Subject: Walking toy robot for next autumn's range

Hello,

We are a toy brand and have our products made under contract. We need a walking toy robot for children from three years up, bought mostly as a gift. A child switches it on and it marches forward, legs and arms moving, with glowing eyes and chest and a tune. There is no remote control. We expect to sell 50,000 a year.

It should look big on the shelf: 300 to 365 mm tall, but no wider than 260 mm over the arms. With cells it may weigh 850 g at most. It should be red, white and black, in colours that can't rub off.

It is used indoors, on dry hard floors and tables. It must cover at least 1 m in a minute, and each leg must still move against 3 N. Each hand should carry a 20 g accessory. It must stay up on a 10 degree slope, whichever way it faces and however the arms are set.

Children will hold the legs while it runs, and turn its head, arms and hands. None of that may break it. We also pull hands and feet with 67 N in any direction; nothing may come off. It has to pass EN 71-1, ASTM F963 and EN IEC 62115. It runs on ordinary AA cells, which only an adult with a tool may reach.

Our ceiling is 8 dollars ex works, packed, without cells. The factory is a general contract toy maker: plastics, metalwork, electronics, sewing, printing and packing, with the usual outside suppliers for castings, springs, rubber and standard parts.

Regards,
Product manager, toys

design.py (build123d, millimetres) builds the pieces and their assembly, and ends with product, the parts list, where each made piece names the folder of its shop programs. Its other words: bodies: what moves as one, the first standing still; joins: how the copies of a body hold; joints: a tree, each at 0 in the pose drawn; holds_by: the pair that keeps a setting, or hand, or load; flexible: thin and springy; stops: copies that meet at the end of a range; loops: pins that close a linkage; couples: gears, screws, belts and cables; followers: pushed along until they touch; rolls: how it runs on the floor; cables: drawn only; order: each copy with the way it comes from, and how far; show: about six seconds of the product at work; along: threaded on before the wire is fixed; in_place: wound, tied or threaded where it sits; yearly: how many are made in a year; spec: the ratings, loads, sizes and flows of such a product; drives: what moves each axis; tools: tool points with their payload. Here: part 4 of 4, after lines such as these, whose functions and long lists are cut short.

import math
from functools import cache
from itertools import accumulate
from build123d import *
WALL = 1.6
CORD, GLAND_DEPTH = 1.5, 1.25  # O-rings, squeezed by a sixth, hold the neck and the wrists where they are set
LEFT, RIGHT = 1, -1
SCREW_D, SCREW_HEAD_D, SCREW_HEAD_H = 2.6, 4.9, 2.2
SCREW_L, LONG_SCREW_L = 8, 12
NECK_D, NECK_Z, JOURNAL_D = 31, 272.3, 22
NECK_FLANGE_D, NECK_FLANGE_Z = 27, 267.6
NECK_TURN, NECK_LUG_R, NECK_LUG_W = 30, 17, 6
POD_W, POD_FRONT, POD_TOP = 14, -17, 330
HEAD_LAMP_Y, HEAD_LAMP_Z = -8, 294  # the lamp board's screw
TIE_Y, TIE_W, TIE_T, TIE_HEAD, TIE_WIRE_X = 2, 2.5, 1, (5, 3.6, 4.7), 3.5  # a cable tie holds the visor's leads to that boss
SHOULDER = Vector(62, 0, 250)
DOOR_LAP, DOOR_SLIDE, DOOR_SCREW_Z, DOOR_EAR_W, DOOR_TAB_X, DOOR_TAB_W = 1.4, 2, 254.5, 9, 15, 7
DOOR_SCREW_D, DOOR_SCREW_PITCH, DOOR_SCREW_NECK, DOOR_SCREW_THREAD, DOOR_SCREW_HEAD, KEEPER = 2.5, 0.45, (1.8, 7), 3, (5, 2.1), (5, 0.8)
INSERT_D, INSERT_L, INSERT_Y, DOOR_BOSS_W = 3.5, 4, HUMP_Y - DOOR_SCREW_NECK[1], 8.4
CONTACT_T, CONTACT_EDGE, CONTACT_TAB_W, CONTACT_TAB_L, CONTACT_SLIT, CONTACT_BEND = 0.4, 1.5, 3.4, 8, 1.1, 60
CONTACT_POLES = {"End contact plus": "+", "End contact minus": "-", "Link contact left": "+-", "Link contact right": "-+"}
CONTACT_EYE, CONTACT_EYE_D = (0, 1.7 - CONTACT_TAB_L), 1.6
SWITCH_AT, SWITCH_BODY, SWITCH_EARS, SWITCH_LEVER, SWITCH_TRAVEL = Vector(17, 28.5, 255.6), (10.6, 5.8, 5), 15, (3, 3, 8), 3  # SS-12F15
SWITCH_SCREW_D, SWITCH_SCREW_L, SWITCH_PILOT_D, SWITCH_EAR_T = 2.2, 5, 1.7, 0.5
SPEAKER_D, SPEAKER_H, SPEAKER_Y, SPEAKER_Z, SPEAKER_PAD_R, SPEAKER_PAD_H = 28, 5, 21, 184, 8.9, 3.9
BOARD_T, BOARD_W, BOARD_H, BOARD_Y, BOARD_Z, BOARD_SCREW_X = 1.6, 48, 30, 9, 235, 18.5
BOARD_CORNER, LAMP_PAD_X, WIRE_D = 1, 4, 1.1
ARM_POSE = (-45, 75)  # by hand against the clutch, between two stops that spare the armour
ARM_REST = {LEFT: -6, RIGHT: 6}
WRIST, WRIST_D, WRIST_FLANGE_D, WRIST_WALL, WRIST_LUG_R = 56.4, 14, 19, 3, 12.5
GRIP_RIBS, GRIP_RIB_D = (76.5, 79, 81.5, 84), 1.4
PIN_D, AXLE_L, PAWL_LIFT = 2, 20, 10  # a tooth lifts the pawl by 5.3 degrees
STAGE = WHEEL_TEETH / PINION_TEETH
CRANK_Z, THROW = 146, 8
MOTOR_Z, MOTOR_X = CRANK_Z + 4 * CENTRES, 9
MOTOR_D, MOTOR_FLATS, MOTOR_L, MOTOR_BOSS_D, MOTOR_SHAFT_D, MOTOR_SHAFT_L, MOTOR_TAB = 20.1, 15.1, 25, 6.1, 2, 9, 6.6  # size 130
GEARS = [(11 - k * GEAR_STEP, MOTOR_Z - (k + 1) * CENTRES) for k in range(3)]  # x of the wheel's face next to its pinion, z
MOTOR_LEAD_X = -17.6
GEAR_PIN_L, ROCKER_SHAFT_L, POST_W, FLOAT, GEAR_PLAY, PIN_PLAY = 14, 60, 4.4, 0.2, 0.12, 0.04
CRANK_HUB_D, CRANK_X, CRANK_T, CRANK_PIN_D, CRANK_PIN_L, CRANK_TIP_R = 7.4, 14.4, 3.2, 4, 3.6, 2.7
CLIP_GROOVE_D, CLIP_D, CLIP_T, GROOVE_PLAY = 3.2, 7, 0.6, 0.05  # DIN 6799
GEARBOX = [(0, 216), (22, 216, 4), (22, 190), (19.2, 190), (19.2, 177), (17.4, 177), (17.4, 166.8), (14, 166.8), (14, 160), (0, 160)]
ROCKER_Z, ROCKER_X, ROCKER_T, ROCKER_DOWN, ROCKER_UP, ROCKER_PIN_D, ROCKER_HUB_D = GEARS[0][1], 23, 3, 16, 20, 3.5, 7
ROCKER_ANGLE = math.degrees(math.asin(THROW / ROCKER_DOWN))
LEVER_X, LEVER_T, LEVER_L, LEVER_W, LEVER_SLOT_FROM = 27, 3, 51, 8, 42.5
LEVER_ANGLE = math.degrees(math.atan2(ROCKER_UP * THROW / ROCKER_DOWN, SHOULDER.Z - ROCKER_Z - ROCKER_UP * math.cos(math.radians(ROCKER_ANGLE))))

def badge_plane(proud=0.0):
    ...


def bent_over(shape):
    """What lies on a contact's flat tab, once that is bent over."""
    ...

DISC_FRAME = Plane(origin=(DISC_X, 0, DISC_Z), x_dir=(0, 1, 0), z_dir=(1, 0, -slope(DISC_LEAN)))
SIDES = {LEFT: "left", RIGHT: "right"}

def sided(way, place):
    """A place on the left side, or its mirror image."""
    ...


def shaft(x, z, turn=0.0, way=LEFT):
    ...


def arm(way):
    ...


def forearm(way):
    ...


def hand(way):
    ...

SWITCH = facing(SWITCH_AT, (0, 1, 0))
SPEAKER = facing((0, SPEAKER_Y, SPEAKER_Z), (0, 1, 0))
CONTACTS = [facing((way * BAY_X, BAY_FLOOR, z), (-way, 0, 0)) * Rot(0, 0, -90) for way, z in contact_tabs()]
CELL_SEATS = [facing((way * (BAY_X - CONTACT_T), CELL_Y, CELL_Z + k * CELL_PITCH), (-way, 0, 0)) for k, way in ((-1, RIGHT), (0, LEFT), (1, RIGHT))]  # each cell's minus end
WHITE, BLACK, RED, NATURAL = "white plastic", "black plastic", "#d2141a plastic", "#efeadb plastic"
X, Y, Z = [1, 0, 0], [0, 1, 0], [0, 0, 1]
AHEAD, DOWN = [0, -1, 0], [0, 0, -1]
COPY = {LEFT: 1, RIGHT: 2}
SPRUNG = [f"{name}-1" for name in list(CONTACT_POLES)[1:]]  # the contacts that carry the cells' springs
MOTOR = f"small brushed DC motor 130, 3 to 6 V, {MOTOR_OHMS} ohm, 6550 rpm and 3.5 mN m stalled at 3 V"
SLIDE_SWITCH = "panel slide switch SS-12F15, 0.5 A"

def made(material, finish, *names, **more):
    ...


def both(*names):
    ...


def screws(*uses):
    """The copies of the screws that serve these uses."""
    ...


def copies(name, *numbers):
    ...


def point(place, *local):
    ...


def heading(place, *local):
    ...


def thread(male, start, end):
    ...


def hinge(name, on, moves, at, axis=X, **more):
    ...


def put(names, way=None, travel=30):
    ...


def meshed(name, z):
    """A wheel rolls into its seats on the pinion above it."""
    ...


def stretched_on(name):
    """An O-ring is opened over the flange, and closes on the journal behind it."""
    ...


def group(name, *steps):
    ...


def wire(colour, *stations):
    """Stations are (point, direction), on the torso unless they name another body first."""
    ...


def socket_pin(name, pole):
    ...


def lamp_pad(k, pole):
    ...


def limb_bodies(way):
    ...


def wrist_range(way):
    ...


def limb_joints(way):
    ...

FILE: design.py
def limb_loops(way):
    side, rocker, lever = SIDES[way], shaft(ROCKER_X, ROCKER_Z, -way * ROCKER_ANGLE, way), shaft(LEVER_X, SHOULDER.Z, way * LEVER_ANGLE, way)
    return [{"between": [f"{side} leg", "crank"], "type": "slot", "at": point(shaft(CRANK_X, CRANK_Z, 0, way), -THROW, 0, CRANK_T + 2), "axis": X, "along": Z},
            {"between": [f"{side} leg", f"{side} rocker"], "type": "slot", "at": point(rocker, 0, -ROCKER_DOWN, -2), "axis": X, "along": Z},
            {"between": [f"{side} lever", f"{side} rocker"], "type": "slot", "at": point(rocker, 0, ROCKER_UP, ROCKER_T + 2), "axis": X, "along": heading(lever, 0, 1, 0)}]


def leg_steps(way):
    side, n, out = SIDES[way], COPY[way], [way, 0, 0]
    feet = (2 * n - 1, 2 * n)
    return [group(f"{side} shin", put(f"Leg front {side}-1"), put(f"Knee pad {side}-1", AHEAD)),
            put(f"@{side} shin", AHEAD, 70), put(f"Leg back {side}-1", Y, 60), put(screws(f"{side} hip", f"{side} shin"), Y, 50), put(f"Calf disc-{n}", heading(sided(way, DISC_FRAME.location), 0, 0, 1), 20),
            put(f"Foot upper-{n}", DOWN), put(screws(f"{side} ankle"), DOWN, 40),
            *(group(f"roller {k}", put(f"Roller-{k}"), put(f"Tyre-{k}", [-1, 0, 0], 15), put(f"Axle-{k}", out, 25)) for k in feet),
            group(f"{side} sole", put(f"Sole-{n}"), *(put(f"@roller {k}", Z) for k in feet), put(copies("Pawl", *feet), Z)),
            put(f"@{side} sole", DOWN), put(screws(f"{side} sole"), DOWN)]


def arm_steps(way):
    """The lever's fork is set on the rocker's pin, and the spindle swung back into its half bore."""
    side, n, inward, tilt = SIDES[way], COPY[way], [-way, 0, 0], 12
    behind, across, under = (heading(place, 0, 1, 0) for place in (arm(way), forearm(way), hand(way)))
    return [group(f"{side} hand", put(f"Hand top-{n}"), put(f"Hand bottom-{n}", under), put(screws(f"{side} hand"), under, 40), stretched_on(f"Wrist ring-{n}")),
            group(f"{side} spindle", put(f"Shoulder spindle-{n}"), *(put(f"{name}-{n}", inward) for name in ("Friction washer", "Shoulder lever", "Shoulder spring", "Large washer")), put(screws(f"{side} spindle"), inward)),
            group(f"{side} arm", put(f"Upper arm front {side}-1"), put(f"@{side} spindle", behind, 40), put(f"Upper arm back {side}-1", behind, 40), put(screws(f"{side} shoulder", f"{side} elbow"), behind, 40),
                  put(f"Forearm outer {side}-1", [-v for v in across], 40), put(f"@{side} hand", across, 50), put(f"Forearm inner {side}-1", across, 40), put(screws(f"{side} tongue", f"{side} cuff"), across, 30)),
            {"put": [f"@{side} arm"], "turn": {"at": point(shaft(ROCKER_X, ROCKER_Z, -way * ROCKER_ANGLE, way), 0, ROCKER_UP, 0), "axis": X, "angle": tilt},
             "path": [heading(shaft(LEVER_X, SHOULDER.Z, way * LEVER_ANGLE + tilt, way), 0, 6, 0), [0, -60, 0]]}]


def harness():
    plus, minus = (point(place, *bent_over(Vertex(*CONTACT_EYE, CONTACT_T / 2)).center()) for place in CONTACTS[:2])  # soldered into the eyes of the bent tabs
    over = BOARD_Z + BOARD_H / 2 + 2.5  # where leads cross the board's upper edge
    red, black = socket_pin("supply", 1), socket_pin("supply", -1)
    wires = [wire("red", (plus, [-1, 0, 1]), ([15, 12.5, 248], [-0.5, 0, 1]), ([red[0], 7, over], AHEAD), ([red[0], -0.5, 249], DOWN), (red, Y)),
             wire("black", (minus, [1, 0, 1]), ([-18, 14.4, 220], [1, 0, 1]), ([7, 12.5, 246], [0.5, 0, 1]), ([black[0], 7, over], AHEAD), ([black[0], -0.5, 249], DOWN), (black, Y))]
    for pole, colour in ((1, "red"), (-1, "black")):
        tab, notch = point(shaft(MOTOR_X, MOTOR_Z), pole * MOTOR_TAB, 0, 1 - MOTOR_L - 3), [MOTOR_LEAD_X, pole * (WIRE_D + 0.05) / 2, GEARBOX[0][1] - WALL / 2]
        lug, switch = point(SWITCH, (1 + pole) * SWITCH_TRAVEL / 2, 0, -SWITCH_BODY[2] - 3), socket_pin("switch", pole)
        wires += [wire(colour, (socket_pin("motor", pole), AHEAD), ([-14.5 + pole, -1 - pole, 223], [-1, 0, -1]), ([*notch[:2], notch[2] + 2], DOWN), ([*notch[:2], notch[2] - 2], DOWN), ([*tab[:2], MOTOR_Z + 1], DOWN)),
                  wire(colour, (lug, AHEAD), ([switch[0] + 3, 9, over + 2.5], [-0.5, -1, 0]), ([switch[0], -0.5, 250], DOWN), (switch, Y)),
                  wire(colour, (socket_pin("speaker", pole), AHEAD), ([12 + pole, 1, 218], Y), ([12 + pole, 11, 218], Y), ([12 + pole, 14.8, 214.4], DOWN),
                       ([12 + pole, 14.8, 208], DOWN), ([3 + 2 * pole, 14.8, 196], DOWN), (point(SPEAKER, pole * 1.4, -SPEAKER_PAD_R, -SPEAKER_PAD_H), [0, 1, -1])),
                  wire(colour, (socket_pin("chest", pole), AHEAD), (lamp_pad(0, pole), AHEAD)),
                  wire(colour, (socket_pin("head", pole), AHEAD), ([pole * 3 - 2, -8, 254], Z), ([pole * 3, 0, NECK_FLANGE_Z], Z), ("head", [pole * TIE_WIRE_X, TIE_Y + 6, HEAD_LAMP_Z - 6], Z),
                       ("head", [pole * TIE_WIRE_X, TIE_Y + TIE_W, HEAD_LAMP_Z], AHEAD), ("head", [pole * TIE_WIRE_X, TIE_Y - TIE_W / 2, HEAD_LAMP_Z], AHEAD), ("head", lamp_pad(1, pole), [0, -1, 0.5]))]
    return wires


product = {
    "name": "Fighting Robot, a walking toy with lights and sound",
    "yearly": 50000,
    "pieces": {
        **made("ABS", BLACK, "Torso back", "Torso front", "Battery door", "Head pod", "Ear cap", "Hand top", "Hand bottom", "Sole", *both("Upper arm front", "Upper arm back", "Leg front", "Leg back")),
        **made("ABS", WHITE, "Head front", "Head back", "Pelvis front", "Pelvis back", "Foot upper", *both("Forearm outer", "Forearm inner")),
        **made("ABS", RED, "Pelvis shield", "Calf disc", *both("Armour front", "Armour back", "Knee pad")),
        **made("ABS", NATURAL, "Gearbox front", "Gearbox back"),
        **made("PC", "red clear plastic", "Visor", "Chest window"),
        **made("PC", "#2850dc plastic", *both("Stud strip")),
        **made("acetal (POM)", NATURAL, "Compound gear", "Output gear", "Clutch hub", "Crank", "Slider", "Rocker", "Shoulder lever", "Shoulder spindle", "Roller", "Pawl"),
        **made("TPE", "black rubber", "Tyre"),
        **made("rubber", "black rubber", "Friction washer"),
        **made("PET", "clear", "Diffuser"),  # a frosted film
        **made("PET", "#c4c6cc plastic", "Badge"),
        **made("brass C360", "brass", "Motor pinion"),
        **made("steel C45", "steel", "Crankshaft", "Rocker shaft"),
        **made("spring steel", "steel", "Clutch spring", "Shoulder spring", "Guide rod", "Long guide rod"),
        **made("spring steel", "nickel", "Cell spring"),
        **made("brass C260", "nickel", *CONTACT_POLES, set=True),
        **made("FR4", "green", "Main board", "Lamp board"),
        "Motor": {"bought": MOTOR, "material": "steel", "finish": "zinc steel", "grams": 16.6},
        "Motor shaft": {"bought": MOTOR, "material": "steel", "finish": "steel", "grams": 0.27},
        "Speaker": {"bought": "mylar toy speaker 28 mm, 8 ohm, 0.5 W", "material": "steel", "finish": "zinc steel", "grams": 5.5},
        "Switch": {"bought": SLIDE_SWITCH, "material": "steel", "finish": "nickel", "grams": 1},
        "Switch lever": {"bought": SLIDE_SWITCH, "material": "acetal (POM)", "finish": BLACK, "grams": 0.1},
        "Cell": {"bought": "CELL AA", "grams": 23},
        "Neck ring": {"bought": f"ORING {JOURNAL_D}x{CORD}"},
        "Wrist ring": {"bought": f"ORING {WRIST_D}x{CORD}"},
        "Cable tie": {"bought": f"cable tie {TIE_W} x 100, nylon, 80 N", "material": "PA6", "finish": NATURAL, "grams": 0.1, "flexible": True},
        "Gear pin": {"bought": f"ISO2338 {PIN_D}x{GEAR_PIN_L}"},
        "Axle": {"bought": f"ISO2338 {PIN_D}x{AXLE_L}"},
        "Hub clip": {"bought": f"DIN6799 {CLIP_GROOVE_D}"},
        "Spring clip": {"bought": f"DIN6799 {CLIP_GROOVE_D}"},
        "Washer": {"bought": "ISO7089 M5"},
        "Large washer": {"bought": "large or penny washer ISO7093 M3, 9 x 0.8, zinc steel", "material": "steel", "finish": "zinc steel", "grams": 0.35},
        "Screw": {"bought": f"TAPPING {SCREW_D}x{SCREW_L}"},
        "Long screw": {"bought": f"TAPPING {SCREW_D}x{LONG_SCREW_L}"},
        "Switch screw": {"bought": f"TAPPING {SWITCH_SCREW_D}x{SWITCH_SCREW_L}"},
        "Door screw": {"bought": f"captive pan head screw M{DOOR_SCREW_D} x {DOOR_SCREW_NECK[1] + DOOR_SCREW_THREAD}, necked, cross recess", "material": "steel", "finish": "nickel", "grams": 0.53,
                       "threads": thread(True, -DOOR_SCREW_NECK[1], -DOOR_SCREW_NECK[1] - DOOR_SCREW_THREAD)},
        "Keeper washer": {"bought": f"threaded retaining washer for a captive screw M{DOOR_SCREW_D}", "material": "steel", "finish": "nickel", "grams": 0.09, "threads": thread(False, KEEPER[1], 0)},
        "Insert": {"bought": f"INSERT M{DOOR_SCREW_D}x{INSERT_L}"},
    },
    "bodies": {
        "torso": ["Torso back-1"],
        "head": ["Head front-1", "Head back-1", "Visor-1", "Head pod-1", "Ear cap-1", "Ear cap-2", "Neck ring-1", "Lamp board-2", "Cable tie-1", *screws("head", "head lamp")],
        "motor shaft": ["Motor shaft-1", "Motor pinion-1"],
        **{f"gear {k}": [f"Compound gear-{k}"] for k in (1, 2, 3)},
        "crank": ["Crankshaft-1", "Output gear-1", "Clutch hub-1", "Hub clip-1", "Clutch spring-1", "Washer-1", "Spring clip-1", "Crank-1", "Crank-2"],
        **limb_bodies(LEFT), **limb_bodies(RIGHT),
        "switch lever": ["Switch lever-1"],
    },
    "joins": [
        ["Visor-1", "Head front-1", "glue"], ["Head pod-1", "Head front-1", "glue"],  # the pod to the front half only, so that the head still opens
        ["Cable tie-1", "Head back-1", "tie"], ["Chest window-1", "Torso front-1", "glue"], ["Badge-1", "Torso front-1", "glue"], ["Speaker-1", "Torso back-1", "glue"], ["Pelvis shield-1", "Pelvis front-1", "glue"],
        *([a, b, "glue"] for way, side in SIDES.items() for a, b in ((f"Stud strip {side}-1", "Torso front-1"), (f"Knee pad {side}-1", f"Leg front {side}-1"), (f"Calf disc-{COPY[way]}", f"Leg front {side}-1"))),
        ["Motor pinion-1", "Motor shaft-1", "glue"],  # retaining compound
        *([copy, "Crankshaft-1", "press"] for copy in ("Clutch hub-1", "Crank-1", "Crank-2")),
        *([copy, "Gearbox back-1", "press"] for name in ("Guide rod", "Long guide rod") for copy in copies(name, 1, 2)),
        ["Insert-1", "Torso back-1", "press"],  # set hot
        *([f"{name}-1", "Torso back-1", "stake"] for name in CONTACT_POLES),  # by the bent tab
        *([f"Tyre-{k}", f"Roller-{k}", "press"] for k in (1, 2, 3, 4)),
        *([f"Cell spring-{k + 1}", contact, "crimp"] for k, contact in enumerate(SPRUNG)),
    ],
    "joints": [
        hinge("crank", "torso", "crank", [0, 0, CRANK_Z]),
        *(hinge(f"gear {k + 1}", "torso", f"gear {k + 1}", [x, 0, z]) for k, (x, z) in enumerate(GEARS)),
        hinge("motor", "torso", "motor shaft", [MOTOR_X, 0, MOTOR_Z]),
        *limb_joints(LEFT), *limb_joints(RIGHT),
        hinge("neck", "torso", "head", [0, 0, NECK_Z], Z, range=[-NECK_TURN, NECK_TURN], holds_by=["Neck ring-1", "Torso front-1"]),
        {"name": "switch", "type": "slide", "on": "torso", "moves": "switch lever", "at": list(SWITCH_AT), "axis": X, "range": [-SWITCH_TRAVEL, 0], "holds_by": ["Switch lever-1", "Switch-1"]},
    ],
    "stops": [
        *({"joint": "neck", "at": at, "between": ["Head back-1", "Torso back-1"]} for at in (-NECK_TURN, NECK_TURN)),
        *({"joint": f"{side} wrist", "at": at, "between": [f"Hand top-{COPY[way]}", f"Forearm {half} {side}-1"]} for way, side in SIDES.items() for at, half in zip(wrist_range(way), ("outer", "inner")[::way])),
        *({"joint": f"{side} shoulder", "at": end - ARM_REST[way], "between": [f"Shoulder spindle-{COPY[way]}", half]} for way, side in SIDES.items() for end, half in zip(ARM_POSE, ("Torso front-1", "Torso back-1"))),
        *({"joint": f"pawl {k}", "at": -PAWL_LIFT, "between": [f"Pawl-{k}", f"Foot upper-{(k + 1) // 2}"]} for k in (1, 2, 3, 4)),
        *({"joint": "switch", "at": at, "between": ["Switch lever-1", "Switch-1"]} for at in (-SWITCH_TRAVEL, 0)),
    ],
    "loops": [*limb_loops(LEFT), *limb_loops(RIGHT)],
    "couples": [
        {"follows": "gear 3", "drive": "crank", "ratio": -STAGE, "between": ["Compound gear-3", "Output gear-1"]},
        {"follows": "gear 2", "drive": "gear 3", "ratio": -STAGE, "between": ["Compound gear-2", "Compound gear-3"]},
        {"follows": "gear 1", "drive": "gear 2", "ratio": -STAGE, "between": ["Compound gear-1", "Compound gear-2"]},
        {"follows": "motor", "drive": "gear 1", "ratio": -STAGE, "between": ["Motor pinion-1", "Compound gear-1"]},
    ],
    "followers": [{"joint": f"pawl {k}", "between": [f"Pawl-{k}", f"Roller-{k}"], "toward": 1} for k in (1, 2, 3, 4)],
    "rolls": {"along": AHEAD, "wheels": [[f"roller {k}", f"Tyre-{k}"] for k in (1, 2, 3, 4)]},
    # Through 123 : 1 at 66 % the crank gets 0.29 N m for each ampere over the idle 0.15. On fresh cells: 0.03 N m at 74 rpm in walking, 0.075 N m at 63 rpm and 0.41 A. The clutch caps the peak.
    "drives": [{"joint": "crank", "by": ["Motor-1", "Motor shaft-1"], "rated": 0.075, "peak": 0.13, "speed": 330}],
    # The claws are rigid and don't grip: the load is a small toy that lies in one.
    "tools": [{"on": f"Hand top-{COPY[way]}", "at": point(hand(way), 0, 0, GRIP_RIBS[1]), "payload_kg": 0.02} for way in SIDES],
    # One rail: three AA cells, 4.5 V, 1.9 A at most, through socket J1, a resettable fuse of 2 A and MOSFETs Q6 and Q5, which also block reversed cells.
    # The slide switch, socket J6, carries only the 0.05 mA of their gate resistor; opening it stops everything.
    # Motor: 0.25 A walking, 0.6 A as the clutch slips, 1.5 A at the start, from MOSFET Q1 with its flyback diode, socket J2. The controller reads shunt R9, and
    # over 0.7 A for half a second it stops the motor until the robot is switched on again. Speaker: 0.3 A at its peaks from transistor Q2, socket J3.
    # Chest lamps and visor lamps: 20 mA a pair from transistors Q3 and Q4, sockets J4 and J5; the visor's pair runs through the hollow neck.
    # Each pair ends in a keyed JST plug: cells EH 2-way, motor PH 2-way, speaker PH 3-way, switch ZH 3-way, lamps ZH 2-way.
    "cables": harness(),
    "order": [
        put("Gearbox back-1"),
        group("motor", put(["Motor-1", "Motor shaft-1"]), put("Motor pinion-1", X, 15)),
        put("@motor", AHEAD),
        *(step for k, pin_name in enumerate(("Rocker shaft-1", "Gear pin-1", "Gear pin-2"))
          for step in (group(f"gear {k + 1}", put(f"Compound gear-{k + 1}"), put(pin_name, X, 50)), meshed(f"gear {k + 1}", GEARS[k][1]))),
        group("clutch", put("Crankshaft-1"), put("Hub clip-1", AHEAD, 10), *(put(name, [-1, 0, 0]) for name in ("Clutch hub-1", "Output gear-1", "Clutch spring-1", "Washer-1")), put("Spring clip-1", AHEAD, 10)),
        meshed("clutch", CRANK_Z),
        *(put(f"{name}-{COPY[way]}", [way, 0, 0]) for name in ("Crank", "Slider") for way in SIDES), put([*copies("Guide rod", 1, 2), *copies("Long guide rod", 1, 2)], AHEAD, 60),
        put("Gearbox front-1", AHEAD, 50), put(screws("gearbox"), Y), put("Lamp board-1", AHEAD), put(screws("chest lamp"), AHEAD),
        *(put(f"Rocker-{COPY[way]}", [way, 0, 0]) for way in SIDES),
        put("Pelvis back-1", Y, 50), put(screws("pelvis mount"), Y),
        group("pelvis front", put("Pelvis front-1"), put("Pelvis shield-1", AHEAD, 20)), put("@pelvis front", AHEAD, 50), put(screws("pelvis"), Y, 40),
        *leg_steps(LEFT), *leg_steps(RIGHT),
        *(group(f"contact {k + 1}", put(contact), put(f"Cell spring-{k + 1}", heading(CELL_SEATS[k], 0, 0, 1), 10)) for k, contact in enumerate(SPRUNG)),
        group("back", put("Torso back-1"), put("Insert-1", Y), put("End contact plus-1", Y), *(put(f"@contact {k}", Y) for k in (1, 2, 3)), put(["Switch-1", "Switch lever-1"], AHEAD, 45), put(copies("Switch screw", 1, 2), AHEAD, 45),
              put("Speaker-1", AHEAD), put("Main board-1", AHEAD), put(screws("board"), AHEAD)),
        put("@back", Y, 60), put(screws("torso mount"), Y, 40),
        *arm_steps(LEFT), *arm_steps(RIGHT),  # until the chest is on, the robot lies on its back in a nest that also carries elbows and head
        group("face", put("Head front-1"), put("Visor-1", AHEAD)),
        group("head", put("Head back-1"), put("Lamp board-2", AHEAD), put(screws("head lamp"), AHEAD), {"put": ["Cable tie-1"], "in_place": "tied"},
              put(copies("Ear cap", 1, 2), AHEAD), put("@face", AHEAD, 40), put(screws("head"), Y, 40), put("Head pod-1", Z), stretched_on("Neck ring-1")),
        put("@head", AHEAD, 70),
        group("chest", put("Torso front-1"), put(["Stud strip left-1", "Stud strip right-1"], Y, 45), put("Diffuser-1", AHEAD, 15), put("Chest window-1", AHEAD, 15), put("Badge-1", list(badge_plane().z_dir), 15)),
        put("@chest", AHEAD, 60), put(screws("torso"), Y, 45),
        put([f"{name}-1" for name in both("Armour front")], AHEAD, 50), put([f"{name}-1" for name in both("Armour back")], Y, 50), put(screws("left armour", "right armour"), Y, 45),
        put(copies("Cell", 1, 2, 3), Y), put("Keeper washer-1", Y), {"put": ["Battery door-1"], "path": [[0, 0, DOOR_SLIDE], [0, 20, 0]]}, put("Door screw-1", Y),
    ],
    "show": [
        {"move": {"switch": -SWITCH_TRAVEL}, "seconds": 0.2},
        {"move": {"switch": 0}, "light": True, "seconds": 0.4},
        {"move": {"crank": 1080, "roll": 3 * 4 * THROW}, "light": True, "seconds": 3.3, "steady": True},
        {"move": {"left shoulder": -15, "right shoulder": -40, "neck": NECK_TURN, "left wrist": 60, "right wrist": -60}, "light": True, "seconds": 1},
        {"move": {"crank": 1800, "roll": 5 * 4 * THROW, "neck": -NECK_TURN}, "light": True, "seconds": 2.2, "steady": True},
    ],
    "spec": {"grams": 720,
             "size": [None, None, POD_TOP], "volts": 4.5, "work": [{"drive": "crank", "by": "motor", "out": "left stride", "travel": 2 * THROW, "newtons": 3, "rated": 75}]},
}
